Our regional rescue service searches damaged buildings and tunnels that people can't safely enter first.
Our own workshop will build one tracked robot with a manipulator arm and gripper for this work.

1. Quantity: one machine a year.
2. Payload: 8 kg in the gripper, taken from the floor or from anywhere up to 900 mm above it.
3. Grip: pipes, rails and door handles of 15 to 35 mm and any length, and short objects up to 65 mm across.
4. Width: at most 750 mm over everything. With the arm drawn in, it turns on the spot on a landing 1.1 m square.
5. Driving: at least 0.65 m/s on level ground. It climbs a 40 degree slope with the payload and single steps of 200 mm, and gets back up after a fall.
6. Mass: at most 100 kg, so that four people can carry it.
7. Power: 24 V from its own batteries, with no tether, for 1.5 h of driving on level ground. All batteries charge through one socket without opening the machine.
8. Surroundings: rubble, gravel, dust, mud and splashing water.
9. Control and safety: driven by radio by an operator who can see the machine. There is a stop button on the machine and another at the operator. Either one makes every drive dead within 1 s, and the arm and its load then stay where they are.
10. Service: our fitters maintain it with hand tools and stock bearings, seals and screws.
11. Cost: this is a premium machine. Function comes before price, but we won't pay for tooling that a single machine can't justify.
12. Making: our workshop turns, mills, welds and assembles. Firms nearby offer castings, sheet metal, printed parts, gear cutting, heat treatment, rubber and plastics moulding, grinding, coating and circuit boards.

## Design

**What the ground asks**

The slope sizes the tracks, the steps decide the layout, and the stretched arm loads the joints. I assume 85 kg for the machine and 93 kg with payload. I size the tracks for 45 degrees, a little beyond the brief: 93 × 9.81 × sin 45 = 645 N, or 323 N per track. At a band radius of 96 mm that is 31 N·m per track.

The usual layout is a hull with two tracks and swinging flippers outside. Two 160 mm tracks and a 290 mm hull make 610 mm. Flippers of only 60 mm and a 25 mm drive cover on each side bring it to 780 mm, which is too wide. It also needs more tracks and a separate shoulder for the arm.

So I leave out the hull. Two crawlers swing independently about one cross axis through their middles, and the body between them is the arm's first link. The two swing drives together are the shoulder. The width is 610 mm over the plates and 660 mm over the drive covers. Each crawler is 690 mm long over the lugs. A crawler tilted 45 degrees lifts its front axle 460 × sin 45 = 325 mm above its rear one, which gives room to lay it on a 200 mm step.

The arm has to help with climbing, so it carries free-running wheels: two of 180 mm at the elbow and one of 196 mm at the wrist. The elbow wheels turn on axles fixed to the turret's ears, so their ground load doesn't pass through the elbow's gears.

**A track that lives in mud**

A smooth belt driven by friction would be simplest. At the peak of 70 N·m the pull is 728 N. With muddy friction of 0.1 over half a turn, the slack side would need about 2 kN of tension. I choose positive drive: nineteen half-round pins on each sprocket enter 48 holes in a stainless band, and the rubber belt is cured onto that band. The band is 0.25 mm thick, since bending round the wheel costs 200,000 × 0.25 / 192 = 260 MPa and doubling the thickness doubles that. It is hardened after welding; fatigue at the seam and the hole edges, with pull and preload added, has to be worked out and tested.

Fourteen rollers carry the band between the wheels of each crawler. Acetal rails and anodised skids lie just under it and catch it when a stone edge presses between supports. Thin lips on the belt rub on bevelled rims and keep dirt out.

Motor, gearbox and output shaft don't fit in line: 90 + 54 + 33 = 177 mm, against 144 mm between the plates. The motor therefore sits in the crawler's middle, and a toothed belt under the outer cover drives a 50:1 gearbox inside the rear wheel's fixed hub. The wheel runs on two bearings of its own. A square steel hub with 0.2 mm of float passes only torque to the sprocket.

Each track is rated at 35 N·m. At the full 456 deg/s that is 279 W at the wheel, close to the motor's 300 W once losses are counted, so steep slopes are climbed more slowly. The gearbox is rated at 40 N·m, so the 70 N·m peak is for short pulls only, and its maker has to confirm it.

**Six joints from one pattern**

Every rotary joint has a frameless motor, a hollow strain wave reducer with its own output bearing, a spring-applied brake and a dual encoder. There are three sizes.

- **Swing:** with body and arm stretched level, the payload at 0.956 m asks 75 N·m, and I estimate 130 N·m for the links themselves. The two drives give 296 N·m rated. Standing on the crawler ends asks 93 × 9.81 × 0.23 / 2 = 105 N·m each, against 148.
- **Elbow and turret:** the payload at 0.553 m asks 43 N·m, and the links about 32. Each drive gives 85 N·m. Propping about half the loaded weight on the wrist wheel asks up to 450 × 0.438 = 197 N·m. That is within the 225 N·m peak for a short lift, and the brake then holds 1.5 × 160 = 240 N·m.
- **Roll and wrist:** the payload 120 mm from the wrist axis asks 9.4 N·m, against 31.

The forearm is a tube of 82 mm with a 2.5 mm wall. Propping on the wrist wheel is its worst load, and stresses it to 450 × 321 / 12,000 = 12 MPa; the roll drive inside sets its diameter.

**A gripper beside a wheel**

Pivoting fingers would change their angle with the object's size. I use one fixed jaw and one that slides 100 mm on two rail carriages, so the jaws stay parallel. A lead screw closes them with 160 N. With rubber friction of 0.5 on two faces that holds 160 N, against 78 N of payload. Mud can bring friction below the 0.25 that this needs, so ribbed pads have to be tried. Small vees at the tips lie beyond the wrist wheel's tyre, so they take long bars of 12 to 40 mm. Larger vees lie beside the wheel and take short things of 24 to 76 mm.

**Making one**

Patterns and dies can't pay for a single machine. Plates, brackets and jaws are milled from aluminium 6061, and hubs, wheels and housings are turned from it. Flat covers are laser-cut 5052. Steel goes where pressure or wear asks for it: wear plate for the sprockets, 42CrMo4 for drive hubs and rotor shafts, stainless for axles. The belt is the one moulded part, because nothing bought fits the pierced band. Motors, reducers, bearings, seals, the rail and the batteries are bought.

**Power, leads and the stop**

Each crawler has its own 24 V, 4 Ah pack and motor driver, so the swing joint's slip ring carries only bus, stop line and charging current. The crawlers can then turn endlessly. Two 12 V packs in series feed the arm. Leads run through the hollow joints. Outside run two sheathed cables, looped between the elbow's ears and wheels, where the rims guard them, and the short lead from the wrist to the grip motor, which is exposed and still needs a guard.

A stop contact starts a controlled ramp. After 0.5 s a separate timer cuts relays, gate drivers and brakes, whatever the controller does. Its contact could weld, so a second one in series has to be added.

**Assembly and service**

Each joint drive is built aside and goes in whole. The body closes round its drives and boards, and each crawler grows on its inner plate. For belt fitting, the front hub slides back 12 mm. Turret, elbow and wheels follow, then forearm and hand as one unit. The body packs slide out behind the front panel. A crawler pack charges in place, but changing it needs the crawler opened; whether that will do is to be asked of the buyer.

**Check against the brief**

- **Quantity:** met; only the belt needs a mould.
- **Payload:** met for joint torque. Stability with the arm stretched fully ahead is to be tested, as the margin is thin: arm and payload pull with about 205 N·m, and 93 × 9.81 × 0.23 = 210 N·m tips the machine over its front wheels. The controller must therefore hold the arm short of full stretch, at a limit that is set once the parts are weighed and is drawn in further by the slope that the inertial sensor reads, since a few degrees downhill use up the margin; that costs reach.
- **Height range:** met. The grip point reaches 124 + 403 + 553 = 1,080 mm, against 900. With the body 30 degrees forward and the forearm 75 degrees down, the tips reach the floor ahead of the crawlers.
- **Grip sizes:** met. Long bars over about 44 mm meet the wrist tyre.
- **Width:** met, 660 mm of 750.
- **Turning:** met; the crawlers sweep a circle of 0.91 m, against 1.1, and the forearm folded down ahead stays inside it.
- **Speed:** met, 7.96 rad/s × 0.096 m = 0.76 m/s, against 0.65.
- **Slope:** not yet shown. 40 degrees asks 28 N·m per track of the 35 rated, and the track's own drag, which comes on top, has to be measured; grip on the surface is to be tested.
- **Steps and righting:** to be tested.
- **Mass:** 85 kg, against 100, is an estimate, to be weighed.
- **Running time:** 4 Ah / 2.5 A = 1.6 h on the level, if the estimated current holds; to be tested, and if it falls short the packs must grow. Slopes shorten it.
- **24 V, no tether, one charging socket:** met; the socket's four poles reach all the packs.
- **Dust and water:** to be tested.
- **Stop:** met at the machine, 0.5 s. The remote stop adds the radio's delay, which is to be measured. With the body laid back the button on the back panel faces down, so a second one stands on the front panel, which then faces up. It sits low, under the packs, and 75 mm to one side, as the folded forearm covers the middle. Its wires have slack and a plug, so that the panel still comes off for the packs. Whether a hand can press it there clear of the belts is to be tested; until then the remote stop counts as the quicker one.
- **Holding without power:** the brakes hold the joints and the grip: 480 N·m at the swings against 205, 240 at elbow and turret against 75, and 50 at roll and wrist against 9.4. The screw's lead angle is 5.2 degrees, so alone it would need friction above 0.09, and greased bronze gives only about 0.1. The grip motor therefore has a spring-applied brake of 10 N·mm, which makes it 20 mm longer. Even without friction, the peak of 200 N asks only 200 × 2 / (2π × 29) = 2.2 N·mm of it.
- **Radio control:** met, in sight only, as there is no camera.
- **Service:** met for screws, covers and the body packs. The cover on the fork has five screws, since a bonded one would have to be prised off. Missed for the bearings, which are pressed or bonded in and need a press: the seats need room for a screw puller, and where it fits has to be worked out. The bonded ones are set in a weak retaining compound, which lets go without heat. The same compound holds the brake discs, encoder rings and slip rings, which are glued on behind the motor bearings and shut them in. The larger brake disc, with a bore of 19 mm and 8 mm long, asks 1,500 / (9.5 × 477) = 0.33 MPa of it, and such compounds hold several. Whether the wrist wheel's thin-section bearing and the 8 mm wide shaft seals are stock items has to be checked.
- **Elbow fold:** a limit in use, since the last 8 degrees need the hand straight and the wrist wheel turned aside.
- **Cost:** not costed; whether one machine justifies the belt's mould depends on a quote still to be asked for.

The room for pullers, the second stop contact and the guard for the grip motor's lead aren't in the model that follows. They hold up the release, since the brief asks for service with hand tools, a sure stop and work in rubble.

design.py (build123d, millimetres) builds the pieces and their assembly, and ends with product, the parts list, where each made piece names the folder of its shop programs. Its other words: bodies: what moves as one, the first standing still; joins: how the copies of a body hold; joints: a tree, each at 0 in the pose drawn; stops: copies that meet at the end of a range; couples: gears, screws, belts and cables; cables: drawn only; order: each copy with the way it comes from, and how far; show: about six seconds of the product at work; yearly: how many are made in a year; spec: the ratings, loads, sizes and flows of such a product; drives: what moves each axis; tools: tool points with their payload. Part 1 of 5:

FILE: design.py
"""Rescue robot: two swinging crawlers, and an arm with turret, elbow, roll, wrist and gripper."""

import math
from collections import defaultdict
from functools import cache
from types import SimpleNamespace

from build123d import *


CRAWLER_TILT = 32
BODY_LEAN = 10
FOREARM_RISE = 19
ROLL = -40
HAND_DROP = 56
JAW_OPEN = 62

# Fits
LEAD_IN = 0.5
PILOT_PLAY = 0.06
BOND_GAP = 0.04
PRESS = 0.02
DRIVING_PRESS = 0.03  # ground, and carries torque
SLIP = 0.1
DOWEL, DOWEL_LENGTH = 4, 16  # ISO 2338

# Screws: pitch, clearance hole, counterbore, head diameter, key
METRIC = {
    2: (0.4, 2.4, 4.4, 3.8, 1.5),
    2.5: (0.45, 2.9, 5, 4.5, 2),
    3: (0.5, 3.4, 6.5, 5.5, 2.5),
    4: (0.7, 4.5, 8, 7, 3),
    5: (0.8, 5.5, 10, 8.5, 4),
    6: (1, 6.6, 11, 10, 5),
    8: (1.25, 9, 15, 13, 6),
}
BUTTON_HEAD = {3: (5.7, 1.65, 2), 4: (7.6, 2.2, 2.5), 5: (9.5, 2.75, 3)}  # ISO 7380: diameter, height, key
SUNK_HEAD = 2.24  # ISO 10642, in screw diameters

# Sealed ball bearings, ISO 15 and one of thin section: bore, outside, width
BEARINGS = {
    "626": (6, 19, 6),
    "6004": (20, 42, 12),
    "6803": (17, 26, 5),
    "6804": (20, 32, 7),
    "6805": (25, 37, 7),
    "6816": (80, 100, 10),
    "15008": (150, 166, 8),
}
BONDED = ("626", "6816", "15008")  # their outer rings are set in weak retaining compound, which lets go without heat

# Crawler. Its own frame: x forward, z outward from its middle plane.
CRAWLER_GAP = 290
CRAWLER_HALF = 80
HALF_BASE = 230  # swing axis to each wheel
BULGE = 10  # of the outline at the swing axis
PLATE_T = 8
PLATE_IN = CRAWLER_HALF - PLATE_T
RIM_R, RIM_WIDTH, RIM_BEVEL = 93, 8, 2.5
LAP_WIDTH, LAP_T = 14, 3  # the rim's flange behind the plate
RIM_SCREW_R, RIM_SCREW_ANGLE, TIP_SCREW_ANGLE = 78, 65, 8
PLATE_POCKET_DEPTH = 4
SPACER_X, SPACER_Y, SPACER_SCREW_PITCH = 105, 82, 9  # of its middle screw
SPACER_WIDTH, SPACER_HEIGHT, SPACER_SHIFT, SPACER_DOWEL_X, SPACER_DOWEL_DEPTH = 38, 16, 4, 18, 5.5
ROLLER_D, ROLLER_HALF, ROLLER_AXLE, ROLLER_X = 24, 63, 8, (0, 38, 76, 146)  # road rollers
BEAM_T, BEAM_HALF, BEAM_FOOT, BEAM_R = 8, 182, 77.5, 94  # carry the rollers' axles and the skids
RAIL_T, RAIL_HALF, RAIL_BEVEL, RAIL_Z, RAIL_SCREW_SUNK = 10, 60, 2, 35, 1
SKID_LENGTH, SKID_TIP, SKID_SLOPE, SKID_REACH, SKID_GAP = 36, 1.5, 25, 38, 0.7  # its tip lies SKID_REACH short of the wheel, SKID_GAP under the band
SKID_GROOVE, SKID_NOTCH, SKID_BEVEL = (10, 4), 11, 0.5  # the drive pins pass through them
SKID_DOWELS, SKID_DOWEL_DEPTH = ((-31, -5.5), (-21, -5.5)), 9  # from its tip and its top

# Wheels and hubs
WHEEL_R, WHEEL_WALL = 96, 4
WHEEL_WEB = (49, 55)
WHEEL_BOSS_D, WHEEL_BEARING_Z = 116, 52
WHEEL_SCREW_PCD, WHEEL_SCREWS = 160, 4
WHEEL_SLEEVE = (10, 5.3)  # round each screw, from sprocket to web; up to 0.05 short, so that the rim seats first
SPROCKET_HALF, SPROCKET_SPIGOT, SPROCKET_WEB_HALF, SPROCKET_WEB_D = 7, 2, 3, 180
PINS, PIN_D, PIN_PROUD = 19, 8, 3.5  # half-round, and one with the rim
PIN_ROOT_R, PIN_NOTCH = 2, 17  # each stands in a notch, which keeps its root fillet under the band
IDLER_BORE = 150
SPROCKET_WINDOW_D, SPROCKET_WINDOW_PCD = 42, 108
DRIVE_HUB, DRIVE_HUB_CORNER, DRIVE_HUB_Z, DRIVE_HUB_NOSE, DRIVE_HUB_FLOAT = 32, 6.5, (-16, 6), 2, 0.2  # a square that floats in the sprocket
HUB_SHOULDER_D, HUB_PILOT, HUB_SCREW_PCD = 86, 2, 70
GEAR_HUB_FLOOR = (12, 18)
# The front hubs form a hole right through the crawler
HOLLOW_BORE, HOLLOW_OD, HOLLOW_FLANGE_D, HOLLOW_FLANGE_T, HOLLOW_SCREW_PCD = 60, 68, 116, 8, 104
# They slide in the plates, pushed by a set screw in their bore, and tension the belt. To let the belt over the pins,
# the inner one goes back by FITTING on its top and bottom screw alone.
SLACKEN, TIGHTEN, FITTING = 3, 1, 12
HUB_SLEEVE_D, HUB_SLEEVE_HALF, HUB_CORD, HUB_GAP = 64, 7, 2, 1.6  # sleeve and O-ring between the two

# Belt
BAND_T, BAND_HALF, BAND_HOLES, BAND_HOLE = 0.25, 72, 48, 8.2
BELT_IN_R, BELT_R, BELT_HALF = WHEEL_R + BAND_T, 102, 81.5
PIN_ROOM_DEPTH = 3.6  # in the rubber over each hole
LIP_R, LIP_Z, LIP_ROOT, LIP_TIP, LIP_TAPER = 92, 77.5, 1.4, 0.7, 3.5  # greased; the rim's bevel bends it out by 1
LUGS, LUG_HEIGHT, LUG_FOOT, LUG_CREST, LUG_HALF, LUG_TAPER = 28, 13, 18, 9, 77, 5
KNOBS, KNOB_HEIGHT, KNOB_GAP = 6, 4, (7, 13)

# Track drive
TRACK_MOTOR_D, TRACK_MOTOR_LENGTH, TRACK_MOTOR_PILOT, TRACK_MOTOR_PCD = 68, 90, 32, 50
TRACK_MOTOR_SLIDE = 1.5  # each way, in slots, to tension the toothed belt
GEARBOX_D, GEARBOX_PILOT, GEARBOX_PCD, GEARBOX_RATIO = 60, 40, 52, 50
GEARBOX_SHAFT, KEY_WIDTH, KEYWAY_TO = 14, 5, 9.3  # DIN 6885
GEARBOX_SHOULDER_D, SHAFT_END_GAP, SHAFT_END_THREAD, END_WASHER = 17, 1, 12.5, (20, 5.5, 4)  # DIN 332 DR M5 in the shaft's end
PULLEY_SHAFT, PULLEY_TEETH, PULLEY_R, PULLEY_Z, PULLEY_END = 10, 24, 18.5, 83.5, 100  # HTD 5M
PULLEY_KEY, PULLEY_KEY_TO, PULLEY_SET_SCREW_Z = 3, 6.2, 97.2  # DIN 6885
DRIVE_BELT_WIDTH, DRIVE_BELT_T = 9, 2

# Black cover over the drive belt
MOTOR_CAP_D, GEAR_CAP_D, CAP_HEIGHT, CAP_CROWN, CAP_CHAMFER = 132, 96, 22, 3, 1
CAP_WALL, CAP_ROOM, CAP_SCREW_INSET, CAP_SCREW_Z = 9, 20.5, 5, 15
DUCT_WIDTH, DUCT_HEIGHT, DUCT_WALL, DUCT_TUCK = 50, 18.5, 2.5, 12
DUCT_SCREW_X, DUCT_BOSS_D = (-160, -88), 12

# Electrics
BOARD, BOARD_CORNER, BOARD_HOLES, BOARD_FOOT, BOARD_GAP = (84, 48, 1.6), 3, (72, 34), 5, 10
TRACK_PACK, TRACK_PACK_X, TRACK_PACK_SEAT = (46, 116, 92), 75, 2
STRAP_T, STRAP_WIDTH, STRAP_SCREW_Y, STRAP_FOOT_END = 2, 26, 70, 76
PAD_FREE, PAD_FITTED = 6, 4
TRACK_BOARD_X, TRACK_RELAY_AT, TRACK_FUSE_AT, SENSOR_AT = -88, (-22, 62), (33, 62), (0, -62)
EAR_PITCH, EAR_T = 40, 2  # mounting ears of relay, fuse holder and sensor
RELAY, FUSE, SENSOR = (30, 24, 28), (30, 16, 18), (30, 24, 12)
FUSE_BLOCK, FUSE_BLOCK_PITCH = (72, 56, 34), 56
BODY_PACK, BODY_PACK_X, BODY_PACK_Y, BODY_PACK_SEAT, PACK_CORNER = (126, 66, 100), 7.5, 85, 2, 7  # they slide out at the front
PACK_EDGE_R, PACK_LOOP = 4, (6, 20, 44)
ROOF_PAD, PANEL_PAD, PANEL_PAD_S = (40, 24), (16, 56), 205
CONTROLLER, CONTROLLER_HOLES = (60, 64, 24), (44, 74)
BODY_BOARD_Y, BODY_RELAY_AT, BODY_TIMER_AT, BODY_FUSE_AT = 26, (-63, 74), (-30, 74), (-48, -82)
PANEL_UNIT_D, PANEL_UNIT_PITCH, PANEL_UNIT_S, PANEL_UNIT_DEPTH = 22, 32, 168, 26  # IEC 60947-5-1 panel hole, 22.3
STOP_S = 204  # the stop button stands in the middle of the back panel, above key switch and charging socket
FRONT_STOP_S, FRONT_STOP_Y = 92, 75  # a second one, for when the body lies back: under the packs, and beside the folded forearm
ANTENNA_S, ANTENNA_D, ANTENNA_HEIGHT, PANEL_THREAD = 140, 28, 16, 12  # its radome stands outside the metal, and clear of the ground when the body lies back on the elbow wheels
ARM_LEAD, HAND_LEAD, GRIP_LEAD = 6, 4.5, 3  # bundles of loose cores inside the links
ELBOW_LOOP, LOOP_Y = 7.5, 86  # the sheathed cables that cross the elbow
# Circular connectors on the turret; collar and nose: diameter, height
M23 = SimpleNamespace(name="M23", thread=20, stem=10, collar=(26, 4), nose=(23, 15), plug_d=26, height=40, outlet=(40, 0, 28), boot_d=20)
ENTRY_PITCH, GLAND_STEM = 1.5, 8  # sockets and glands screw into EN 60423 threads
GLAND_THREAD, GLAND_NUT, GLAND_NECK, GLAND_LENGTH, LOCK_NUT_T = 16, (19, 3.5), 7, 25, 3
GROMMET_D, GROMMET_COLLAR, GROMMET_LENGTH = 10, 13, 6

# Joint drives, in three sizes. z = 0 is where reducer and motor housing meet
MOTOR_70 = SimpleNamespace(name="70", stator_d=69, rotor_d=41, barrel_d=80, flange_t=8, bearing="6804", shaft_bore=16, tube_d=15,
                           shield_t=7, shield_m=2.5, brake_d=54, brake_t=13, brake_m=3, brake_pcd=46, lead_r=31, lead_d=5, bush=(5.5, 4.2))
MOTOR_50 = SimpleNamespace(name="50", stator_d=50, rotor_d=30, barrel_d=59, flange_t=7, bearing="6803", shaft_bore=13, tube_d=12,
                           shield_t=5, shield_m=2, brake_d=38, brake_t=12, brake_m=2, brake_pcd=33, lead_r=22, lead_d=4, bush=(4.5, 3.4))
SWING = SimpleNamespace(name="Swing", motor=MOTOR_70, stator=31, size=32, ratio=160, d=138, length=42, pcd=125, m=6, count=12, sunk=10,
                        out_d=100, out_pcd=80, out_m=8, out_count=8, out_depth=16, hub_z=22, recess=(40, 3), wave_end=19, slip_ring=11)
ARM = SimpleNamespace(name="Arm", motor=MOTOR_70, stator=23, size=25, ratio=160, d=100, length=35, pcd=90, m=4, count=16, sunk=13,
                      out_d=75, out_pcd=50, out_m=6, out_count=12, out_depth=13, hub_z=20, recess=(25, 8.5), wave_end=16, slip_ring=0)
HAND = SimpleNamespace(name="Hand", motor=MOTOR_50, stator=23, size=17, ratio=100, d=74, length=26, pcd=66, m=3, count=8, sunk=6,
                       out_d=55, out_pcd=42, out_m=4, out_count=6, out_depth=11, hub_z=15, recess=(20, 3), wave_end=12, slip_ring=0)
OUTPUT_PROUD, OUTPUT_PILOT, HOUSING_SPIGOT, SHIELD_SPIGOT = 3, 2, 2, 2.5
END_WINDING, ENCODER_T, TUBE_WALL, WAVE_START = 5, 7, 1, 4
TUBE_BUSH_T, TUBE_BUSH_LENGTH, TUBE_BUSH_PLAY = 1, 8, 0.04  # in the rotor shaft's tail; it centres the cable tube under the output encoder
JOINT_PLUG, PLUG_INSET = (24, 10), 1.5

# Body. Its own frame: origin on the swing axis, z toward the elbow.
BODY_HALF, SIDE_T, SIDE_R, SIDE_SLOPE = 132, 12, 87, 4
ROOF_UNDER, ROOF_TOP, ROOF_HALF = 226, 258, 73
# The shoulders rise from the square of the sides to the round of the turret. Sections: height, half width, corner radius
ROOF_SECTIONS = ((ROOF_UNDER, BODY_HALF, 2), (236, 129, 7), (244, 120, 15), (252, 99, 38), (ROOF_TOP, ROOF_HALF, 70))
ROOF_SCREW_X, ROOF_SCREW_Y, ROOF_SCREW_Z, ROOF_DOWEL_DEPTH = (-54, -18, 18, 54), 124.5, 232, 10
SHELF_Z, SHELF_T, SHELF_HALF, SHELF_SCREW_X, SHELF_SCREW_Z = 114, 10, 76, 62, 118
SHELF_SLOT_X, SHELF_SLOT = 61, (20, 88)
PANEL_T, BELLY_LEG, PANEL_TOP, PANEL_CORNER, PANEL_GAP = 3, 60, 237.5, 20, 0.5
BELLY_SCREW_S, PANEL_SCREW_S, CROSS_SCREW_Y, EDGE_THREAD = (12, 48), (78, 140, 202), 42, 8.5  # along the sloping edge, and across it
GASKET_WIDTH, GASKET_FREE, GASKET_FITTED, LIMITER = 12, 3, 2, (6, 4.3)  # closed-cell EPDM; a sleeve round each screw sets its squeeze
SILL_WIDTH, SILL_T, SILL_SCREW_S = 32, 12, (56, 67)  # behind the joint of panel and belly
SWING_Y = 92  # of each drive's z = 0
SWING_HUB_D, SWING_HUB_FLANGE_D, SWING_HUB_FLANGE_T, SWING_HUB_PCD, SWING_HUB_FLOOR = 150, 172, 6, 162, 12
SWING_SEAL, TURRET_SEAL = (110, 140, 8), (100, 120, 8)  # ISO 6194 lip seals
SWING_SPIGOT_D, SWING_SPIGOT, SWING_BORE = 60, 4, 24

# Turret. Its own frame: origin on the roof.
ELBOW_HEIGHT = 145
TURRET_GAP, TURRET_FOOT, TURRET_WAIST, TURRET_CROWN = 1, (70, 7), (66, 48), (77, 118)  # radius, height
EAR_IN, EAR_OUT, EAR_R, FORK_FLOOR = 56, 70, 54, 86
TURRET_DRIVE_Z, TURRET_BELL_D, TURRET_FLOOR_TOP = -2, 104, 50
TURRET_ROOM_D, LID_D, LID_Z, LID_T, LID_PCD = 96, 108, 83, 1.5, 102
TURRET_CABLE_Z, SOCKET_SEAT_R, SOCKET_SEAT_D, SOCKET_HOLE_DEPTH = 65, 60, 28, 20
SOCKET_ANGLE = 35  # to each side of the turret's back, so that the plugs stay off the ground when the elbow wheels prop
CARRIER_D, CARRIER_TOP = 126, 24  # holds the lip seal
CARRIER_SCREW_Z, CARRIER_SCREW_R, CARRIER_SCREW_COUNT, SIDE_HOLE_Z = 17, 67.8, 8, 46

# Elbow wheels; z runs outward from the arm's middle plane
ELBOW_WHEEL_D, ELBOW_WHEEL_FACE, ELBOW_TYRE_T, ELBOW_TYRE_WIDTH = 180, 115, 4, 10
ELBOW_HUB_D, ELBOW_HUB_END, ELBOW_HUB_NECK = 56, 83, 97
HUB_RING_D, HUB_RING_BORE, HUB_RING_PCD, HUB_RING_Z, HUB_RING_T = 60, 29, 50, 111, 5
AXLE_PLATE_D, AXLE_PLATE_PCD = 26, 12
AXLE_FLANGE_D, AXLE_FLANGE_T, AXLE_SPIGOT_END = 62, 6, 48

# Forearm. Its own frame: origin on the elbow axis, x along the tube.
FOREARM_OFFSET, FOREARM_LENGTH = 140, 415
DRUM_R, DRUM_HALF = 55, 55
DRUM_ROOM_D, DRUM_ROOM_Y, DRUM_COVER_T, DRUM_COVER_SPIGOT = 92, 14, 5, 4
BRACKET_HALF, BRACKET_FRONT, BRACKET_SLOPE, BRACKET_FILLET = 33, 36, 17, 11  # the web
BRACKET_ARCH_Z, BRACKET_NAPE_R = 146, 25  # its top is a half round, which curves down into its back
BARREL_R, BARREL_END, BARREL_BEVEL, SPIGOT_END = 46, 94, 1, 118  # the collar, which stands proud of the web all round
KEEL_R, KEEL_DROP, KEEL_FLAT = 14, 40, 52
BARREL_BORE, BARREL_FLOOR, TRAY_SEAT = 68, 42, 22
BARREL_WAY_D, BARREL_WAY_Z, BARREL_WAY_FLOOR = 46, FOREARM_OFFSET + 2, 20  # the supply and bus plugs of all three boards stand in it
CHAMBER_Z, CHAMBER_WALL, CHAMBER_FILLET, SIDE_COVER_T, SIDE_COVER_LAP = (64, 136), 8, 9, 1.5, 7.5
SIDE_COVER_SCREWS = ((-30.5, 74), (32, 74), (10, 140))
BRACKET_CABLE_Z, DRUM_WAY_Y, DRUM_WAY_TILT, DRUM_WAY_D = 77, 30, 35, 10  # the glands lie inside the rims of the elbow wheels
TRAY, TRAY_X, TRAY_SCREW_X, TRAY_NOSE = (84, 41, 6), 86, (66, 80), (8, 12)
CLIP_X, CLIP_BORE, CLIP_WIDTH, CLIP_REACH = 130, 9.5, 8, 10  # holds the leads to roll, wrist and gripper
TUBE_D, TUBE_BORE, TUBE_END = 82, 77, 222
TUBE_SCREW_ROWS, TUBE_SCREW_SUNK = ((106, 8), (203, 4)), 0.2  # place and count
PLUG_FLOOR = 16

# Wrist. Its own frame: origin where the roll and wrist axes cross, z along the wrist axis toward the wheel.
FORK_BACK, FORK_ROOT, FORK_REBATE = -170, -152, 2
CHEEK_IN, CHEEK_T, CHEEK_ROOT_HALF, CHEEK_TIP_R = 56, 10, 33, 28
CHEEK_SCREW_Y, DRUM_SCREW_X, DRUM_SCREW_Y, CHEEK_SCREW_SUNK = (-25, -12, 12, 25), (-50, -30), 20, 4.5
FORK_HOLE_D, FORK_WAY_D, FORK_WAY_Z, FORK_SCREW_SUNK = 18, 10, 8, 8  # cable way
CHANNEL_DEPTH, FORK_NOTCH_DEPTH, DRUM_HOLE_D = 6, 9, 14  # it runs on under the near cheek's cover, and down the wrist axis
CHEEK_COVER_T, CHEEK_COVER_SCREWS = 1.5, ((-148, -18.5), (-148, 18.5), (-85, -18.5), (-85, 18.5), (18, 0))
WRIST_DRIVE_Z = 21
WRIST_DRUM_D, WRIST_DRUM_CROWN, WRIST_DRUM_FACE, WRIST_DRUM_STEP = 158, 65, 55, (70, 2)
WRIST_DRUM_BORE, WRIST_BEARING_Z, RETAINER_T, RETAINER_PCD = 130, 40, 3, 140
WRIST_WHEEL_D, WRIST_WHEEL_BORE, WRIST_WHEEL_WIDTH, WRIST_TYRE_T = 196, 162, 24, 8
WRIST_CAP_D, WRIST_CAP_NECK, WRIST_CAP_FLOOR, WRIST_CAP_FLAT = 64, -2, (-54, -50), -34.5
GRIP_CABLE_Z, GRIP_CABLE_ANGLE = -43, 115

# Gripper, in the hand's frame: x toward the jaw tips, y the way the moving jaw opens.
# Shut and folded into the fork, it lies inside the wrist wheel's tread below and ahead, where the arm props.
HAND_PLATE_T, HAND_PLATE_R = 8, 45
JAW_T, JAW_TIP, JAW_WIDTH, JAW_TAPER, JAW_HUB_R, JAW_CORNER = 40, 130, 73, 9, 40, 4
JAW_VEE, JAW_VEE_R = ((50, 2), (84, 22), (108, 1.5)), 8  # beside the wheel: for short things and the ends of bars, 24 to 76 across
FIXED_JAW_WIDTH, FIXED_VEE = 84, ((50, 2), (84, 8), (109, 2))  # the fixed jaw is the broader block, with a shallow vee and an end square to its back
TIP_VEE_X, TIP_VEE_DEPTH, TIP_VEE_R = 120, 5, 6.5  # beyond the tyre: for pipes, rails and handles of any length, 12 to 40 across
JAW_PAD_T, JAW_PAD_LENGTH, JAW_STROKE = 1.5, 8, 100
VEE_PAD_LENGTH, VEE_PAD_START, FIXED_PAD_START = 23, 8, 2  # from the vee's root
JAW_POCKET, JAW_POCKET_AT, JAW_POCKET_DEPTH = (50, 24), (93, 47), 32
FIXED_POCKET, FIXED_POCKET_AT = (54, 56), (89, 45)
JAW_SCREWS, JAW_DOWELS = ((17, -46), (50, -48), (48, -16)), ((33, -46), (50, -32))
TAIL_WIDTH, TAIL_ROOT, TAIL_Z, TAIL_STEP_Y, TAIL_STEP_Z = 31, 25, (-33, -4), -30, -12
GUIDE, GUIDE_X, GUIDE_START, GUIDE_PITCH, GUIDE_SUNK, GUIDE_HEIGHT = (12, 172, 8), -49, -96, 25, 1, 13  # MGN12
# Two MGN12C carriages take the grip's moment as a couple: 1.35 kN each with the peak force and the payload, against a static rating of 3.9 kN
CARRIAGE, CARRIAGE_PITCH, CARRIAGE_HOLES, CARRIAGE_THREAD = (27, 34.7, 10), 36, (20, 15), 3.5
LEAD_Z, LEAD_D, LEAD, LEAD_END, NUT_D, NUT_LENGTH, NUT_FLANGE, NUT_PITCH = -25, 8, 2, 79, 12, 14, 4, 20  # Tr8 x 2
GEAR_FACE_Y, GEAR_BRACKET_T, GEAR_POST_X, GEAR_BRACKET_SCREW_X = -47, 9, (19, 47), (24, 42)
GEAR_MODULE, PINION_TEETH, GEAR_TEETH, GEAR_WIDTH, GEAR_HUB, GEAR_BACKLASH = 1, 18, 18, 4, 6, 0.08
SHAFT_FLAT, THRUST_THREAD = 0.5, 4  # a nut on the lead screw's end takes the force of the grip
GRIP_MOTOR, GRIP_MOTOR_PILOT, GRIP_MOTOR_PCD, GRIP_MOTOR_SHAFT = (19, 82), 10, 15, 4  # its length includes the brake
GEAR_COVER_SCREWS, GEAR_COVER_HEIGHT, GEAR_COVER_ROOM = ((-12.5, -9), (12.5, -9)), 17.5, 15.5

KERB = (640, 210)

# Turns that point a frame's z axis
NEAR, FAR, AHEAD, BACK, DOWN = Rot(90, 0, 0), Rot(-90, 0, 0), Rot(0, 90, 0), Rot(0, -90, 0), Rot(180, 0, 0)
HANGING = (Align.CENTER, Align.CENTER, Align.MAX)
STANDING = (Align.CENTER, Align.CENTER, Align.MIN)


def sin(degrees):
    return math.sin(math.radians(degrees))


def cos(degrees):
    return math.cos(math.radians(degrees))


def tan(degrees):
    return math.tan(math.radians(degrees))


for size in (SWING, ARM, HAND):
    size.face = size.length + OUTPUT_PROUD
    size.stator_z = -BEARINGS[size.motor.bearing][2] - 2
    size.end = size.stator_z - size.stator - 3
    size.brake_z = size.end - size.motor.shield_t
    size.encoder_z = size.brake_z - size.motor.brake_t
    size.tail = size.encoder_z - ENCODER_T
    size.tube = (size.tail - size.slip_ring, size.face - size.recess[1])

SPACER_HALF = PLATE_IN - BEAM_T
PIN_CENTRE = WHEEL_R + PIN_PROUD - PIN_D / 2
WHEEL_SLEEVE_LENGTH = WHEEL_WEB[0] - SPROCKET_WEB_HALF
SIDE_IN = BODY_HALF - SIDE_T
SHELF_TOP = SHELF_Z + SHELF_T
PANEL_FOOT = BELLY_LEG + PANEL_GAP
BODY_PACK_Z = SHELF_TOP - BODY_PACK_SEAT
ELBOW_DRIVE_Y = ARM.face - EAR_IN
ROLL_DRIVE_X = FOREARM_LENGTH + FORK_BACK + OUTPUT_PILOT - HAND.face
CHEEK_OUT = CHEEK_IN + CHEEK_T
CHEEK_START = FORK_ROOT - FORK_REBATE
HAND_PLATE_TOP = WRIST_DRIVE_Z - MOTOR_50.flange_t
HAND_PLATE_Z = HAND_PLATE_TOP - HAND_PLATE_T
GUIDE_FOOT = HAND_PLATE_Z + GUIDE_SUNK
CARRIAGE_Y, CARRIAGE_Z = [GUIDE_START + CARRIAGE_PITCH * (k + 0.5) for k in range(2)], GUIDE_FOOT - GUIDE_HEIGHT
STOP_PIN_AT = (GUIDE_X + 10, CARRIAGE_Y[-1] + CARRIAGE[1] / 2 + JAW_STROKE + DOWEL / 2)
TIP_VEE_HALF = JAW_TIP - TIP_VEE_X
TIP_FLANK = math.hypot(TIP_VEE_HALF, TIP_VEE_DEPTH)
TIP_LAND = JAW_PAD_T * TIP_VEE_HALF / TIP_FLANK  # when shut, the pads' outer edges meet
TIP_VEE = ((TIP_VEE_X - TIP_VEE_HALF, TIP_LAND), (TIP_VEE_X, TIP_LAND + TIP_VEE_DEPTH), (JAW_TIP, TIP_LAND))
GRIP_MOTOR_AT = (0, -GEAR_MODULE * (PINION_TEETH + GEAR_TEETH) / 2)


# Patterns. A place's z axis points out of the work.

def circle_of(pcd, count, start=0.0, centre=(0, 0)):
    return [(centre[0] + pcd / 2 * cos(start + 360 * k / count), centre[1] + pcd / 2 * sin(start + 360 * k / count)) for k in range(count)]


def corners(length, width, centre=(0, 0)):
    return [(centre[0] + x * length / 2, centre[1] + y * width / 2) for x in (-1, 1) for y in (-1, 1)]


def above(z, points, frame=Location()):
    return [frame * Pos(x, y, z) for x, y in points]


def below(z, points, frame=Location()):
    return [frame * Pos(x, y, z) * DOWN for x, y in points]


def moved(places, distance):
    return [place * Pos(0, 0, distance) for place in places]


def case_screws(size):
    return circle_of(size.pcd, size.count, 180 / size.count)


def output_screws(size):
    return circle_of(size.out_pcd, size.out_count)


def shield_screws(motor):
    return circle_of((motor.stator_d + motor.barrel_d) / 2, 4, 45)


def brake_screws(motor):
    return circle_of(motor.brake_pcd, 3, 30)


def cap_screws(diameter, x=0):
    return circle_of(diameter - 2 * CAP_SCREW_INSET, 4, 45, (x, 0))


def ears(frame):
    return below(0, [(-EAR_PITCH / 2, 0), (EAR_PITCH / 2, 0)], frame)


def tube_screws(x, count, radius):
    return [Pos(x, 0, 0) * Rot(360 * (k + 0.5) / count, 0, 0) * Pos(0, 0, radius) for k in range(count)]


SPACERS = [Rot(0, 0, turn) * Pos(SPACER_X, side * SPACER_Y) for turn in (0, 180) for side in (-1, 1)]
SPACER_ROW = [(k * SPACER_SCREW_PITCH, 0) for k in (-1, 0, 1)]
SPACER_SCREWS = [(x + along, y) for x, y in corners(2 * SPACER_X, 2 * SPACER_Y) for along, _ in SPACER_ROW]
SPACER_DOWELS = corners(2 * (SPACER_X + SPACER_DOWEL_X), 2 * SPACER_Y)
SKID_DOWEL_SEATS = above(SPACER_HALF, SKID_DOWELS) + below(-SPACER_HALF, SKID_DOWELS)
RAIL_SCREWS = [(0, -RAIL_Z), (0, RAIL_Z)]
SPACER_RAIL_SCREWS = above(SPACER_HEIGHT / 2, RAIL_SCREWS, Pos(SPACER_SHIFT, 0) * FAR)
RIM_SCREWS = corners(2 * (HALF_BASE + RIM_SCREW_R * cos(RIM_SCREW_ANGLE)), 2 * RIM_SCREW_R * sin(RIM_SCREW_ANGLE))
RIM_SCREWS += [(-HALF_BASE - RIM_SCREW_R * cos(TIP_SCREW_ANGLE), side * RIM_SCREW_R * sin(TIP_SCREW_ANGLE)) for side in (-1, 1)]
HOLLOW_SCREWS = circle_of(HOLLOW_SCREW_PCD, 8)
TENSION_SEAT = Pos(-HOLLOW_OD / 2, 0, PLATE_IN + PLATE_T / 2) * BACK
HUB_SCREWS = circle_of(HUB_SCREW_PCD, 6, 30)
HALF_SCREWS = circle_of(WHEEL_SCREW_PCD, WHEEL_SCREWS, 90 / WHEEL_SCREWS)
TRACK_MOTOR_SCREWS = circle_of(TRACK_MOTOR_PCD, 4)
GEARBOX_SCREWS = circle_of(GEARBOX_PCD, 4, 45)
SHAFT_END = Pos(0, 0, DRIVE_HUB_Z[0] + SHAFT_END_GAP) * DOWN
DUCT_SCREWS = [(x, 0) for x in DUCT_SCREW_X]
STRAP_SCREWS = [(TRACK_PACK_X, -STRAP_SCREW_Y), (TRACK_PACK_X, STRAP_SCREW_Y)]
BOARD_SCREWS = corners(*BOARD_HOLES)
SWING_HUB_SCREWS = circle_of(SWING_HUB_PCD, 8, 22.5)
LID_SCREWS = circle_of(LID_PCD, 4, 45)
HUB_RING_SCREWS = circle_of(HUB_RING_PCD, 8, 22.5)
AXLE_PLATE_SCREWS = circle_of(AXLE_PLATE_PCD, 4, 45)
DRUM_COVER_SCREWS = circle_of(DRUM_R + DRUM_ROOM_D / 2, 4, 45)
DRUM_SCREWS = [(x, side * DRUM_SCREW_Y) for x in DRUM_SCREW_X for side in (-1, 1)]
RETAINER_SCREWS = circle_of(RETAINER_PCD, 6, 30)
GUIDE_SCREWS = [(GUIDE_X, GUIDE_START + GUIDE[1] / 2 + GUIDE_PITCH * k) for k in range(-3, 4)]
CARRIAGE_SCREWS = [at for y in CARRIAGE_Y for at in corners(*CARRIAGE_HOLES, (GUIDE_X, y))]
NUT_SCREWS = [(-NUT_PITCH / 2, 0), (NUT_PITCH / 2, 0)]
GRIP_MOTOR_SCREWS = circle_of(GRIP_MOTOR_PCD, 3, 30, GRIP_MOTOR_AT)
FUSE_BLOCK_SCREWS = [(-FUSE_BLOCK_PITCH / 2, 0), (FUSE_BLOCK_PITCH / 2, 0)]

# Seats of parts on the inner plate, whose z axis points at the body
TRACK_BOARD_SEAT = Pos(TRACK_BOARD_X, 0, PLATE_IN) * DOWN * Rot(0, 0, 90)
TRACK_RELAY_SEAT, TRACK_FUSE_SEAT, SENSOR_SEAT = below(PLATE_IN, [TRACK_RELAY_AT, TRACK_FUSE_AT, SENSOR_AT])
# Seats in the body
SIDES = (Location(), Rot(0, 0, 180))
EDGE = Rot(0, 90 - SIDE_SLOPE, 0) * Pos(0, 0, SIDE_R)  # the sloping front edge; its x axis runs downward
BODY_BOARD_SEATS = above(SHELF_TOP, [(0, -BODY_BOARD_Y), (0, BODY_BOARD_Y)])
BODY_RELAY_SEAT, BODY_TIMER_SEAT, BODY_FUSE_SEAT = (place * Rot(0, 0, 90) for place in below(SHELF_Z, [BODY_RELAY_AT, BODY_TIMER_AT, BODY_FUSE_AT]))
CONTROLLER_SEAT = Pos(0, 0, SHELF_Z) * DOWN
ROOF_SCREWS, ROOF_DOWEL = [(x, -ROOF_SCREW_Y) for x in ROOF_SCREW_X], [(0, -ROOF_SCREW_Y)]
SHELF_SCREWS = [(side * SHELF_SCREW_X, SHELF_SCREW_Z) for side in (-1, 1)]
PANEL_SEAT = EDGE * Pos(0, 0, GASKET_FITTED)
PANEL_UNITS = [(-PANEL_UNIT_S, side * PANEL_UNIT_PITCH) for side in (-1, 1)] + [(-ANTENNA_S, 0), (-STOP_S, 0)]
FRONT_STOP = [(-FRONT_STOP_S, FRONT_STOP_Y)]
SILL_SCREWS = [Pos(-s, 0, -SILL_T / 2) * turn for turn in (NEAR, FAR) for s in SILL_SCREW_S]
# Seats in the arm
ELBOW_AXIS = Pos(0, 0, ELBOW_HEIGHT)
BARREL_AXIS = Pos(0, 0, FOREARM_OFFSET)
TURRET_SOCKETS = [Rot(0, 0, -side * SOCKET_ANGLE) * Pos(-SOCKET_SEAT_R, 0, TURRET_CABLE_Z) * BACK * Rot(0, 0, side * 90) for side in (-1, 1)]
CARRIER_SCREWS = [Rot(0, 0, 360 * (k + 0.5) / CARRIER_SCREW_COUNT) * Pos(CARRIER_SCREW_R, 0, CARRIER_SCREW_Z) * AHEAD for k in range(CARRIER_SCREW_COUNT)]
TRAY_SCREWS = [(x, 0) for x in TRAY_SCREW_X]
FORK_SCREWS = [(y, side * (CHEEK_IN + CHEEK_T / 2)) for side in (-1, 1) for y in CHEEK_SCREW_Y]
FORK_WAY = Pos(0, CHEEK_OUT, FORK_WAY_Z) * FAR
WRIST_OUTPUT = Rot(0, 0, 180 / HAND.out_count)  # the cable channel passes between two of its screws
CAP_GROMMET = Rot(0, 0, GRIP_CABLE_ANGLE) * Pos(WRIST_CAP_D / 2, 0, GRIP_CABLE_Z) * AHEAD
GEAR_FACE = Pos(GUIDE_X, GEAR_FACE_Y, LEAD_Z) * NEAR
NUT_FACE = Pos(GUIDE_X, TAIL_STEP_Y, LEAD_Z) * NEAR
GEAR_BRACKET_SCREWS = [(GUIDE_X + x, GEAR_FACE_Y + GEAR_BRACKET_T / 2) for x in GEAR_BRACKET_SCREW_X]


def edge_screws(distances):
    return [(-s, side * (SIDE_IN + SIDE_T / 2)) for s in distances for side in (-1, 1)]


def cross_screws(*distances):
    return [(-s, side * CROSS_SCREW_Y) for s in distances for side in (-1, 1)]


PANEL_FOOT_SCREWS, PANEL_HEAD_SCREWS = cross_screws(PANEL_FOOT + GASKET_WIDTH / 2), cross_screws(PANEL_TOP - GASKET_WIDTH / 2)
PANEL_SCREWS = edge_screws(PANEL_SCREW_S) + PANEL_FOOT_SCREWS + PANEL_HEAD_SCREWS
BELLY_SILL_SCREWS = cross_screws(BELLY_SCREW_S[-1])
BELLY_SCREWS = edge_screws(BELLY_SCREW_S) + BELLY_SILL_SCREWS


def bracket_back(z):
    """x of the elbow bracket's sloping back, which is tangent to the drum."""
    return z * tan(BRACKET_SLOPE) - DRUM_R / cos(BRACKET_SLOPE)


BRACKET_GLANDS = [Pos(0, -BRACKET_HALF, BRACKET_CABLE_Z) * NEAR, Pos(0, BRACKET_HALF + SIDE_COVER_T, BRACKET_CABLE_Z) * FAR]  # in the wall, and in the side cover
DRUM_WAY = Pos(0, DRUM_WAY_Y, DRUM_ROOM_D / 2) * Rot(DRUM_WAY_TILT, 0, 0)


# Features

def section(*points):
    """The half section of a turned piece, from (radius, z) or (radius, z, chamfer)."""
    outline = []
    for before, point, after in zip(points[-1:] + points[:-1], points, points[1:] + points[:1]):
        corner = Vector(point[:2])
        if len(point) == 2:
            outline.append(corner)
        else:
            outline += [corner + (Vector(other[:2]) - corner).normalized() * point[2] for other in (before, after)]
    return Plane.XZ * Face(Wire.make_polygon(outline))


def ring(outside, bore, z0, z1, mode=Mode.ADD):
    revolve(section((bore / 2, z0), (outside / 2, z0), (outside / 2, z1), (bore / 2, z1)), mode=mode)


def drill(places, diameter, depth):
    with Locations(*places):
        Cylinder(diameter / 2, depth, align=HANGING, mode=Mode.SUBTRACT)


def seat(places, diameter, depth):
    """A bore with a lead-in."""
    drill(places, diameter, depth)
    with Locations(*places):
        Cone(diameter / 2, diameter / 2 + LEAD_IN, LEAD_IN, align=HANGING, mode=Mode.SUBTRACT)


def clear(places, m, depth, sunk=0.0):
    """Clearance holes, counterbored if the head is sunk."""
    drill(places, METRIC[m][1], depth)
    if sunk:
        drill(places, METRIC[m][2], sunk)


def countersink(places, m, depth):
    """Clearance holes for ISO 10642 heads that end level with the places."""
    drill(places, METRIC[m][1], depth)
    head = SUNK_HEAD * m / 2
    with Locations(*moved(places, 1.5)):
        Cone(METRIC[m][1] / 2, head + 1.5, head + 1.5 - METRIC[m][1] / 2, align=HANGING, mode=Mode.SUBTRACT)


def tap(places, m, depth):
    """Blind tapped holes; the tap drill goes two pitches deeper."""
    pitch = METRIC[m][0]
    drill(places, m, depth)
    drill(places, m - pitch, depth + 2 * pitch)


def tap_through(places, m, depth):
    drill(places, m, depth)


def ream(places, diameter, depth):
    """Blind reamed holes; the drill goes deeper."""
    drill(places, diameter, depth)
    drill(places, round(diameter - 0.2, 1), depth + 1)


def housing_seat(name):
    """Diameter and width of the bore that takes a bearing: N7, M7 for the small ones, or with room for the compound."""
    _, outside, width = BEARINGS[name]
    return outside + (BOND_GAP if name in BONDED else -PRESS if outside > 30 else -PRESS / 2), width


def hull(*discs):
    """The outline of a taut band round discs (x, y, radius), given anticlockwise."""
    touch = []
    for (x0, y0, r0), (x1, y1, r1) in zip(discs, discs[1:] + discs[:1]):
        touch.append(math.degrees(math.atan2(y1 - y0, x1 - x0) - math.acos((r0 - r1) / math.hypot(x1 - x0, y1 - y0))))
    edges = []
    for k, (x, y, r) in enumerate(discs):
        start, sweep = touch[k - 1], (touch[k] - touch[k - 1]) % 360
        arc = [(x + r * cos(start + share * sweep), y + r * sin(start + share * sweep)) for share in (0, 0.5, 1)]
        x1, y1, r1 = discs[(k + 1) % len(discs)]
        if r:
            edges.append(Edge.make_three_point_arc(*arc))
        edges.append(Edge.make_line(arc[2], (x1 + r1 * cos(touch[k]), y1 + r1 * sin(touch[k]))))
    return Face(Wire(edges))


def oval(radius, z=0.0):
    """The crawler's outline at that radius about its wheels."""
    middle = (0, 0, radius + BULGE)
    return Pos(0, 0, z) * hull((HALF_BASE, 0, radius), middle, (-HALF_BASE, 0, radius), middle)


BULGE_ANGLE = math.degrees(math.asin(BULGE / HALF_BASE))
BAND_R = WHEEL_R + BAND_T / 2
BAND_RUN = HALF_BASE * cos(BULGE_ANGLE)
BAND_END_ARC = BAND_R * math.radians(90 - BULGE_ANGLE)
BAND_LENGTH = 4 * (BAND_END_ARC + BAND_RUN + (BAND_R + BULGE) * math.radians(BULGE_ANGLE))


def on_band(share):
    """The place at that share of the band's length from the front tip. Its x axis points outward, from wheel centre height."""
    quarter, s = divmod(share * BAND_LENGTH, BAND_LENGTH / 4)
    if quarter % 2:
        s = BAND_LENGTH / 4 - s
    if s <= BAND_END_ARC:
        x, y, angle = HALF_BASE, 0, math.degrees(s / BAND_R)
    else:
        run = min(s - BAND_END_ARC, BAND_RUN)
        angle = 90 - BULGE_ANGLE + math.degrees((s - BAND_END_ARC - run) / (BAND_R + BULGE))
        x, y = (HALF_BASE - run * cos(BULGE_ANGLE), run * sin(BULGE_ANGLE)) if run < BAND_RUN else (BULGE * cos(angle), BULGE * sin(angle))
    if quarter % 2:
        x, angle = -x, 180 - angle
    return Rot(0, 0, 180 * (quarter // 2)) * Pos(x, y) * Rot(0, 0, angle)


LUG_PLACES = [on_band((k + 0.5) / LUGS) for k in range(LUGS)]
HOLE_PLACES = [on_band((k + 0.5) / BAND_HOLES) * Pos(BELT_IN_R, 0) * AHEAD for k in range(BAND_HOLES)]
ROLLERS = [(x, (WHEEL_R + BULGE - ROLLER_D / 2 - abs(x) * sin(BULGE_ANGLE)) / (cos(BULGE_ANGLE) if x else 1)) for x in sorted({*ROLLER_X, *(-x for x in ROLLER_X)})]
SKID_SEAT = Pos(HALF_BASE, 0) * Rot(0, 0, -BULGE_ANGLE) * Pos(-SKID_REACH, WHEEL_R - SKID_GAP)
SKID_SEATS = [SKID_SEAT, Rot(0, 180, 0) * SKID_SEAT]  # at both ends of the upper run
SKID_UNDERSIDE = Pos(0, -SKID_TIP) * Rot(0, 0, SKID_SLOPE) * NEAR


def lowest_lug(tilt):
    """How far a crawler at that tilt reaches below the swing axis."""
    crests = [Rot(0, 0, tilt) * place * Pos(BELT_R + LUG_HEIGHT, side * LUG_CREST / 2) for place in LUG_PLACES for side in (-1, 1)]
    return -min(crest.position.Y for crest in crests)


SWING_HEIGHT = lowest_lug(CRAWLER_TILT)
KERB_HEIGHT = SWING_HEIGHT - lowest_lug(0)


# Crawler

def side_plate(slacken):
    """What the outer and the inner plate share: outline, rebate for the rim, slots for the hollow hub, and rear hub."""
    extrude(oval(RIM_R - RIM_WIDTH - SLIP, PLATE_IN + LAP_T), PLATE_T - LAP_T)
    extrude(oval(RIM_R - RIM_WIDTH - LAP_WIDTH - 2 * SLIP, PLATE_IN), LAP_T)
    clear(above(CRAWLER_HALF, SPACER_SCREWS), 4, PLATE_T)
    clear(above(CRAWLER_HALF, RIM_SCREWS), 3, PLATE_T)
    with BuildSketch(Plane(Pos(HALF_BASE, 0, PLATE_IN))) as slots:
        with Locations(((TIGHTEN - slacken) / 2, 0)):
            SlotCenterToCenter(slacken + TIGHTEN, HOLLOW_OD)
        for x, y in HOLLOW_SCREWS:
            back = FITTING if abs(x) < 1 else SLACKEN
            with Locations((x + (TIGHTEN - back) / 2, y)):
                SlotCenterToCenter(back + TIGHTEN, METRIC[5][1])
    extrude(slots.sketch, PLATE_T, mode=Mode.SUBTRACT)
    seat(below(PLATE_IN, [(-HALF_BASE, 0)]), HUB_SHOULDER_D, HUB_PILOT)
    clear(above(CRAWLER_HALF, HUB_SCREWS, Pos(-HALF_BASE, 0)), 4, PLATE_T)


def make_outer_plate():
    with BuildPart() as plate:
        side_plate(SLACKEN)
        with BuildSketch(Plane.XY.offset(PLATE_IN)):  # slots for the motor
            SlotCenterToCenter(2 * TRACK_MOTOR_SLIDE, TRACK_MOTOR_PILOT + SLIP)
            with Locations(*TRACK_MOTOR_SCREWS):
                SlotCenterToCenter(2 * TRACK_MOTOR_SLIDE, METRIC[4][1])
        extrude(amount=PLATE_T, mode=Mode.SUBTRACT)
        drill(above(CRAWLER_HALF, [(-HALF_BASE, 0)]), 2 * PULLEY_SHAFT, PLATE_T)
        tap_through(above(CRAWLER_HALF, cap_screws(MOTOR_CAP_D) + cap_screws(GEAR_CAP_D, -HALF_BASE) + DUCT_SCREWS), 3, PLATE_T)
        with BuildSketch(Plane.XY.offset(PLATE_IN)):  # lightening pockets
            with Locations((SPACER_X + 5, 0)):
                RectangleRounded(100, 124, 12)
            with Locations((-SPACER_X - 12, -39), (-SPACER_X - 12, 39)):
                RectangleRounded(116, 50, 12)
        extrude(amount=PLATE_POCKET_DEPTH, mode=Mode.SUBTRACT)
    return plate.part


def make_inner_plate():
    with BuildPart() as plate:
        side_plate(FITTING)
        seat(above(CRAWLER_HALF, [(0, 0)]), SWING_SPIGOT_D, PLATE_T)
        clear(above(CRAWLER_HALF, output_screws(SWING)), SWING.out_m, PLATE_T)
        with BuildSketch(Plane.XY.offset(PLATE_IN)):  # seat of the pack
            with Locations((TRACK_PACK_X, 0)):
                RectangleRounded(TRACK_PACK[0] + 0.6, TRACK_PACK[1] + 0.6, 11)
        extrude(amount=TRACK_PACK_SEAT, mode=Mode.SUBTRACT)
        tap_through(below(PLATE_IN, STRAP_SCREWS), 4, PLATE_T)
        tap_through(above(0, BOARD_SCREWS, TRACK_BOARD_SEAT), 3, PLATE_T)
        for place in (TRACK_RELAY_SEAT, TRACK_FUSE_SEAT, SENSOR_SEAT):
            tap_through([ear * DOWN for ear in ears(place)], 3, PLATE_T)
    return plate.part


def make_rim():
    with BuildPart() as rim:
        extrude(oval(RIM_R, PLATE_IN), PLATE_T)
        chamfer(rim.edges().group_by(Axis.Z)[-1], RIM_BEVEL)
        extrude(oval(RIM_R - RIM_WIDTH, PLATE_IN + LAP_T), PLATE_T, mode=Mode.SUBTRACT)
        extrude(oval(RIM_R - RIM_WIDTH - LAP_WIDTH, PLATE_IN), LAP_T, mode=Mode.SUBTRACT)
        clear(below(PLATE_IN, SPACER_SCREWS), 4, LAP_T)
        drill(below(PLATE_IN, SPACER_DOWELS), DOWEL + SLIP, LAP_T)
        tap_through(below(PLATE_IN, RIM_SCREWS), 3, LAP_T)
    return rim.part


def make_spacer():
    with BuildPart() as spacer:
        with Locations((SPACER_SHIFT, 0)):
            Box(SPACER_WIDTH, SPACER_HEIGHT, 2 * SPACER_HALF)
        for end in (Location(), DOWN):
            tap(above(SPACER_HALF, SPACER_ROW, end), 4, 11)
            ream(above(SPACER_HALF, [(SPACER_DOWEL_X, 0)], end), DOWEL - PRESS, SPACER_DOWEL_DEPTH)
        tap_through(SPACER_RAIL_SCREWS, 5, SPACER_HEIGHT)
    return spacer.part


def make_roller_beam():
    """Lies between the spacers and a plate."""
    with BuildPart() as beam:
        with BuildSketch(Plane.XY.offset(-BEAM_T / 2)):
            add(oval(BEAM_R))
            with Locations((0, BEAM_FOOT)):
                Rectangle(2 * BEAM_HALF, BEAM_R, align=(Align.CENTER, Align.MIN), mode=Mode.INTERSECT)
        extrude(amount=BEAM_T)
        drill(above(BEAM_T / 2, ROLLERS), ROLLER_AXLE + SLIP, BEAM_T)
        clear(above(BEAM_T / 2, [at for at in SPACER_SCREWS if at[1] > 0]), 4, BEAM_T)
        drill(above(BEAM_T / 2, [at for at in SPACER_DOWELS if at[1] > 0]), DOWEL + SLIP, BEAM_T)
        drill([dowel for place in SKID_SEATS for dowel in above(BEAM_T / 2, SKID_DOWELS, place)], DOWEL + SLIP, BEAM_T)
    return beam.part


def make_slide_rail():
    """Covers a spacer, 1.4 under the band: it bears only when an edge presses the band in between two rollers."""
    with BuildPart() as strip:
        Box(SPACER_WIDTH, 2 * RAIL_HALF, RAIL_T, align=STANDING)
        chamfer(strip.edges().group_by(Axis.Z)[-1], RAIL_BEVEL)
        countersink(above(RAIL_T - RAIL_SCREW_SUNK, RAIL_SCREWS), 5, RAIL_T)
    return strip.part

def make_skid():
    """A wedge in the nip between the last roller and a wheel; it bears only when an edge presses the band in. The origin is the top of its tip."""
    (width, depth), heel = SKID_GROOVE, SKID_TIP + SKID_LENGTH * tan(SKID_SLOPE)
    with BuildPart() as skid:
        with BuildSketch():
            Polygon((0, 0), (-SKID_LENGTH, 0), (-SKID_LENGTH, -heel), (0, -SKID_TIP), align=None)
        extrude(amount=SPACER_HALF, both=True)
        with Locations(SKID_UNDERSIDE):
            Box(3 * SKID_LENGTH, width, depth, align=HANGING, mode=Mode.SUBTRACT)
        with BuildSketch(Plane.XZ):
            SlotOverall(2 * SKID_NOTCH, width)
        extrude(amount=heel, mode=Mode.SUBTRACT)
        chamfer(skid.faces().sort_by(Axis.Y)[-1].edges(), SKID_BEVEL)
        ream(SKID_DOWEL_SEATS, DOWEL - PRESS, SKID_DOWEL_DEPTH)
    return skid.part


def make_wheel_half():
    outside, width = housing_seat("6816")
    inside, boss_end = WHEEL_R - WHEEL_WALL, WHEEL_BEARING_Z + width
    with BuildPart() as half:
        revolve(section((inside, SPROCKET_HALF, LEAD_IN), (WHEEL_R, SPROCKET_HALF, LEAD_IN), (WHEEL_R, WHEEL_WEB[1], 1), (WHEEL_BOSS_D / 2, WHEEL_WEB[1]),
                        (WHEEL_BOSS_D / 2, boss_end, LEAD_IN), (outside / 2, boss_end, LEAD_IN), (outside / 2, WHEEL_BEARING_Z),
                        (outside / 2 - 3, WHEEL_BEARING_Z), (outside / 2 - 3, WHEEL_WEB[0]), (inside, WHEEL_WEB[0])))
        clear(above(WHEEL_WEB[1], HALF_SCREWS), 5, WHEEL_WEB[1] - WHEEL_WEB[0])
    return half.part


def sprocket_disc(bore):
    """A web and a rim, between the spigots that centre the wheel halves."""
    spigot, end, web = WHEEL_R - WHEEL_WALL - PILOT_PLAY / 2, SPROCKET_HALF + SPROCKET_SPIGOT, SPROCKET_WEB_D / 2
    face = [(bore / 2, SPROCKET_WEB_HALF), (web, SPROCKET_WEB_HALF), (web, end), (spigot, end, LEAD_IN), (spigot, SPROCKET_HALF), (WHEEL_R, SPROCKET_HALF)]
    return section(*face, *[(r, -z, *edge) for r, z, *edge in reversed(face)])


def drive_pin():
    """Points along x from the floor of its notch; the origin is the centre of its ball."""
    r, foot = PIN_D / 2, PIN_D / 2 + PIN_ROOT_R
    with BuildPart(mode=Mode.PRIVATE) as pin:
        with BuildSketch():
            with BuildLine():
                Polyline((r, 0), (-PIN_ROOT_R, 0), (-PIN_ROOT_R, foot))
                RadiusArc((-PIN_ROOT_R, foot), (0, r), -PIN_ROOT_R)
                RadiusArc((0, r), (r, 0), r)
            make_face()
        revolve(axis=Axis.X)
    return pin.part


def pinned_disc(bore):
    pin = drive_pin()
    revolve(sprocket_disc(bore))
    with BuildSketch() as notches:
        with PolarLocations(PIN_CENTRE - PIN_ROOT_R, PINS):
            RectangleRounded(PIN_D, PIN_NOTCH, PIN_ROOT_R, align=(Align.MIN, Align.CENTER))
    extrude(notches.sketch, SPROCKET_HALF, both=True, mode=Mode.SUBTRACT)
    with PolarLocations(PIN_CENTRE, PINS):
        add(pin)
    tap_through(above(SPROCKET_WEB_HALF, HALF_SCREWS + [(x, -y) for x, y in HALF_SCREWS]), 5, 2 * SPROCKET_WEB_HALF)


def make_idler_sprocket():
    with BuildPart() as sprocket:
        pinned_disc(IDLER_BORE)
    return sprocket.part


def make_drive_sprocket():
    with BuildPart() as sprocket:
        pinned_disc(0)
        drill(above(SPROCKET_WEB_HALF, circle_of(SPROCKET_WINDOW_PCD, 6)), SPROCKET_WINDOW_D, 2 * SPROCKET_WEB_HALF)
        with BuildSketch():
            RectangleRounded(DRIVE_HUB + 2 * DRIVE_HUB_FLOAT, DRIVE_HUB + 2 * DRIVE_HUB_FLOAT, DRIVE_HUB_CORNER + DRIVE_HUB_FLOAT)
        extrude(amount=SPROCKET_WEB_HALF, both=True, mode=Mode.SUBTRACT)
    return sprocket.part


def make_drive_hub():
    """Keyed on the gearbox's shaft, and clamped to its shoulder by an end screw. It passes only torque to the sprocket, which runs on the wheel's own bearings."""
    nose, end = DRIVE_HUB_Z
    with BuildPart() as hub:
        with BuildSketch(Plane.XY.offset(nose)):
            RectangleRounded(DRIVE_HUB, DRIVE_HUB, DRIVE_HUB_CORNER)
        extrude(amount=end - nose)
        chamfer(hub.edges().group_by(Axis.Z)[0], DRIVE_HUB_NOSE)
        seat(above(end, [(0, 0)]), GEARBOX_SHAFT, end - nose)
        with Locations((0, 0, end)):  # DIN 6885 keyway
            Box(KEYWAY_TO, KEY_WIDTH, end - nose, align=(Align.MIN, Align.CENTER, Align.MAX), mode=Mode.SUBTRACT)
    return hub.part


HUB_SEAT_R, HUB_SHOULDER_Z = BEARINGS["6816"][0] / 2, WHEEL_BEARING_Z + BEARINGS["6816"][2] + SLIP  # h6; the wheel has end play
HUB_END = PLATE_IN + HUB_PILOT


def make_hollow_hub():
    flange_z, tube_r = PLATE_IN - HOLLOW_FLANGE_T, HOLLOW_OD / 2 - PILOT_PLAY / 2
    with BuildPart() as hub:
        revolve(section((HOLLOW_BORE / 2, HUB_SLEEVE_HALF + SLIP), (HUB_SLEEVE_D / 2, HUB_SLEEVE_HALF + SLIP), (HUB_SLEEVE_D / 2, HUB_GAP / 2), (tube_r, HUB_GAP / 2),
                        (tube_r, WHEEL_BEARING_Z - 1), (HUB_SEAT_R, WHEEL_BEARING_Z - 1, LEAD_IN), (HUB_SEAT_R, HUB_SHOULDER_Z),
                        (HUB_SHOULDER_D / 2, HUB_SHOULDER_Z), (HUB_SHOULDER_D / 2, flange_z), (HOLLOW_FLANGE_D / 2, flange_z), (HOLLOW_FLANGE_D / 2, PLATE_IN),
                        (tube_r, PLATE_IN), (tube_r, CRAWLER_HALF, LEAD_IN), (HOLLOW_BORE / 2, CRAWLER_HALF, 1)))
        tap_through(above(PLATE_IN, HOLLOW_SCREWS), 5, HOLLOW_FLANGE_T)
        tap_through([TENSION_SEAT], 4, (HOLLOW_OD - HOLLOW_BORE) / 2 + 1)
    return hub.part


def make_hub_sleeve():
    """Keeps the two hollow hubs in line, and carries the O-ring between them."""
    outside = (HUB_SLEEVE_D - PILOT_PLAY) / 2
    with BuildPart() as sleeve:
        revolve(section((HOLLOW_BORE / 2, -HUB_SLEEVE_HALF), (outside, -HUB_SLEEVE_HALF, 1), (outside, HUB_SLEEVE_HALF, 1), (HOLLOW_BORE / 2, HUB_SLEEVE_HALF)))
    return sleeve.part


def rear_hub(*inner_end):
    """A fixed hub of the rear wheel; inner_end is its section from the bore round to the bearing seat."""
    pilot = HUB_SHOULDER_D / 2 - PILOT_PLAY / 2
    revolve(section(*inner_end, (HUB_SEAT_R, WHEEL_BEARING_Z - 1, LEAD_IN), (HUB_SEAT_R, HUB_SHOULDER_Z), (pilot, HUB_SHOULDER_Z),
                    (pilot, HUB_END, LEAD_IN), (GEARBOX_D / 2 + 0.5, HUB_END, LEAD_IN)))
    tap(above(HUB_END, HUB_SCREWS), 4, 10)


def make_stub_hub():
    with BuildPart() as hub:
        rear_hub((GEARBOX_D / 2 + 0.5, WHEEL_BEARING_Z - 1))
    return hub.part


def make_gear_hub():
    bore, pilot, barrel = GEARBOX_D / 2 + 0.5, (GEARBOX_PILOT + PILOT_PLAY) / 2, GEARBOX_D / 2 + 4.5
    under, floor = GEAR_HUB_FLOOR
    with BuildPart() as hub:
        rear_hub((bore, floor), (pilot, floor, LEAD_IN), (pilot, under), (barrel, under, 1), (barrel, WHEEL_BEARING_Z - 1))
        clear(below(under, GEARBOX_SCREWS), 5, floor - under)
    return hub.part


def make_band():
    with BuildPart() as band:
        extrude(oval(BELT_IN_R) - oval(WHEEL_R), BAND_HOLE, both=True)  # the pierced middle, then the plain sides
        drill(moved(HOLE_PLACES, 1), BAND_HOLE, 2)
        for z in (BAND_HOLE, -BAND_HALF):
            extrude(oval(BELT_IN_R, z) - oval(WHEEL_R, z), BAND_HALF - BAND_HOLE, clean=False)
    return band.part


def lug():
    """One cleat with its row of knobs, standing on the belt along x."""
    root, crest = BELT_R - 1, BELT_R + LUG_HEIGHT
    pitch = (2 * (LUG_HALF - LUG_TAPER) + KNOB_GAP[1]) / KNOBS
    with BuildPart(mode=Mode.PRIVATE) as cleat:
        with BuildSketch():
            Polygon((root, -LUG_FOOT / 2), (crest, -LUG_CREST / 2), (crest, LUG_CREST / 2), (root, LUG_FOOT / 2), align=None)
        extrude(amount=LUG_HALF, both=True)
        with BuildSketch(Plane.XZ):
            Polygon((root, -LUG_HALF), (crest, LUG_TAPER - LUG_HALF), (crest, LUG_HALF - LUG_TAPER), (root, LUG_HALF), align=None)
            with Locations((crest, 0)), GridLocations(1, pitch, 1, KNOBS - 1):
                Polygon((0, -KNOB_GAP[1] / 2), (0, KNOB_GAP[1] / 2), (-KNOB_HEIGHT, KNOB_GAP[0] / 2), (-KNOB_HEIGHT, -KNOB_GAP[0] / 2), align=None, mode=Mode.SUBTRACT)
        extrude(amount=LUG_FOOT, both=True, mode=Mode.INTERSECT)
    return cleat.part
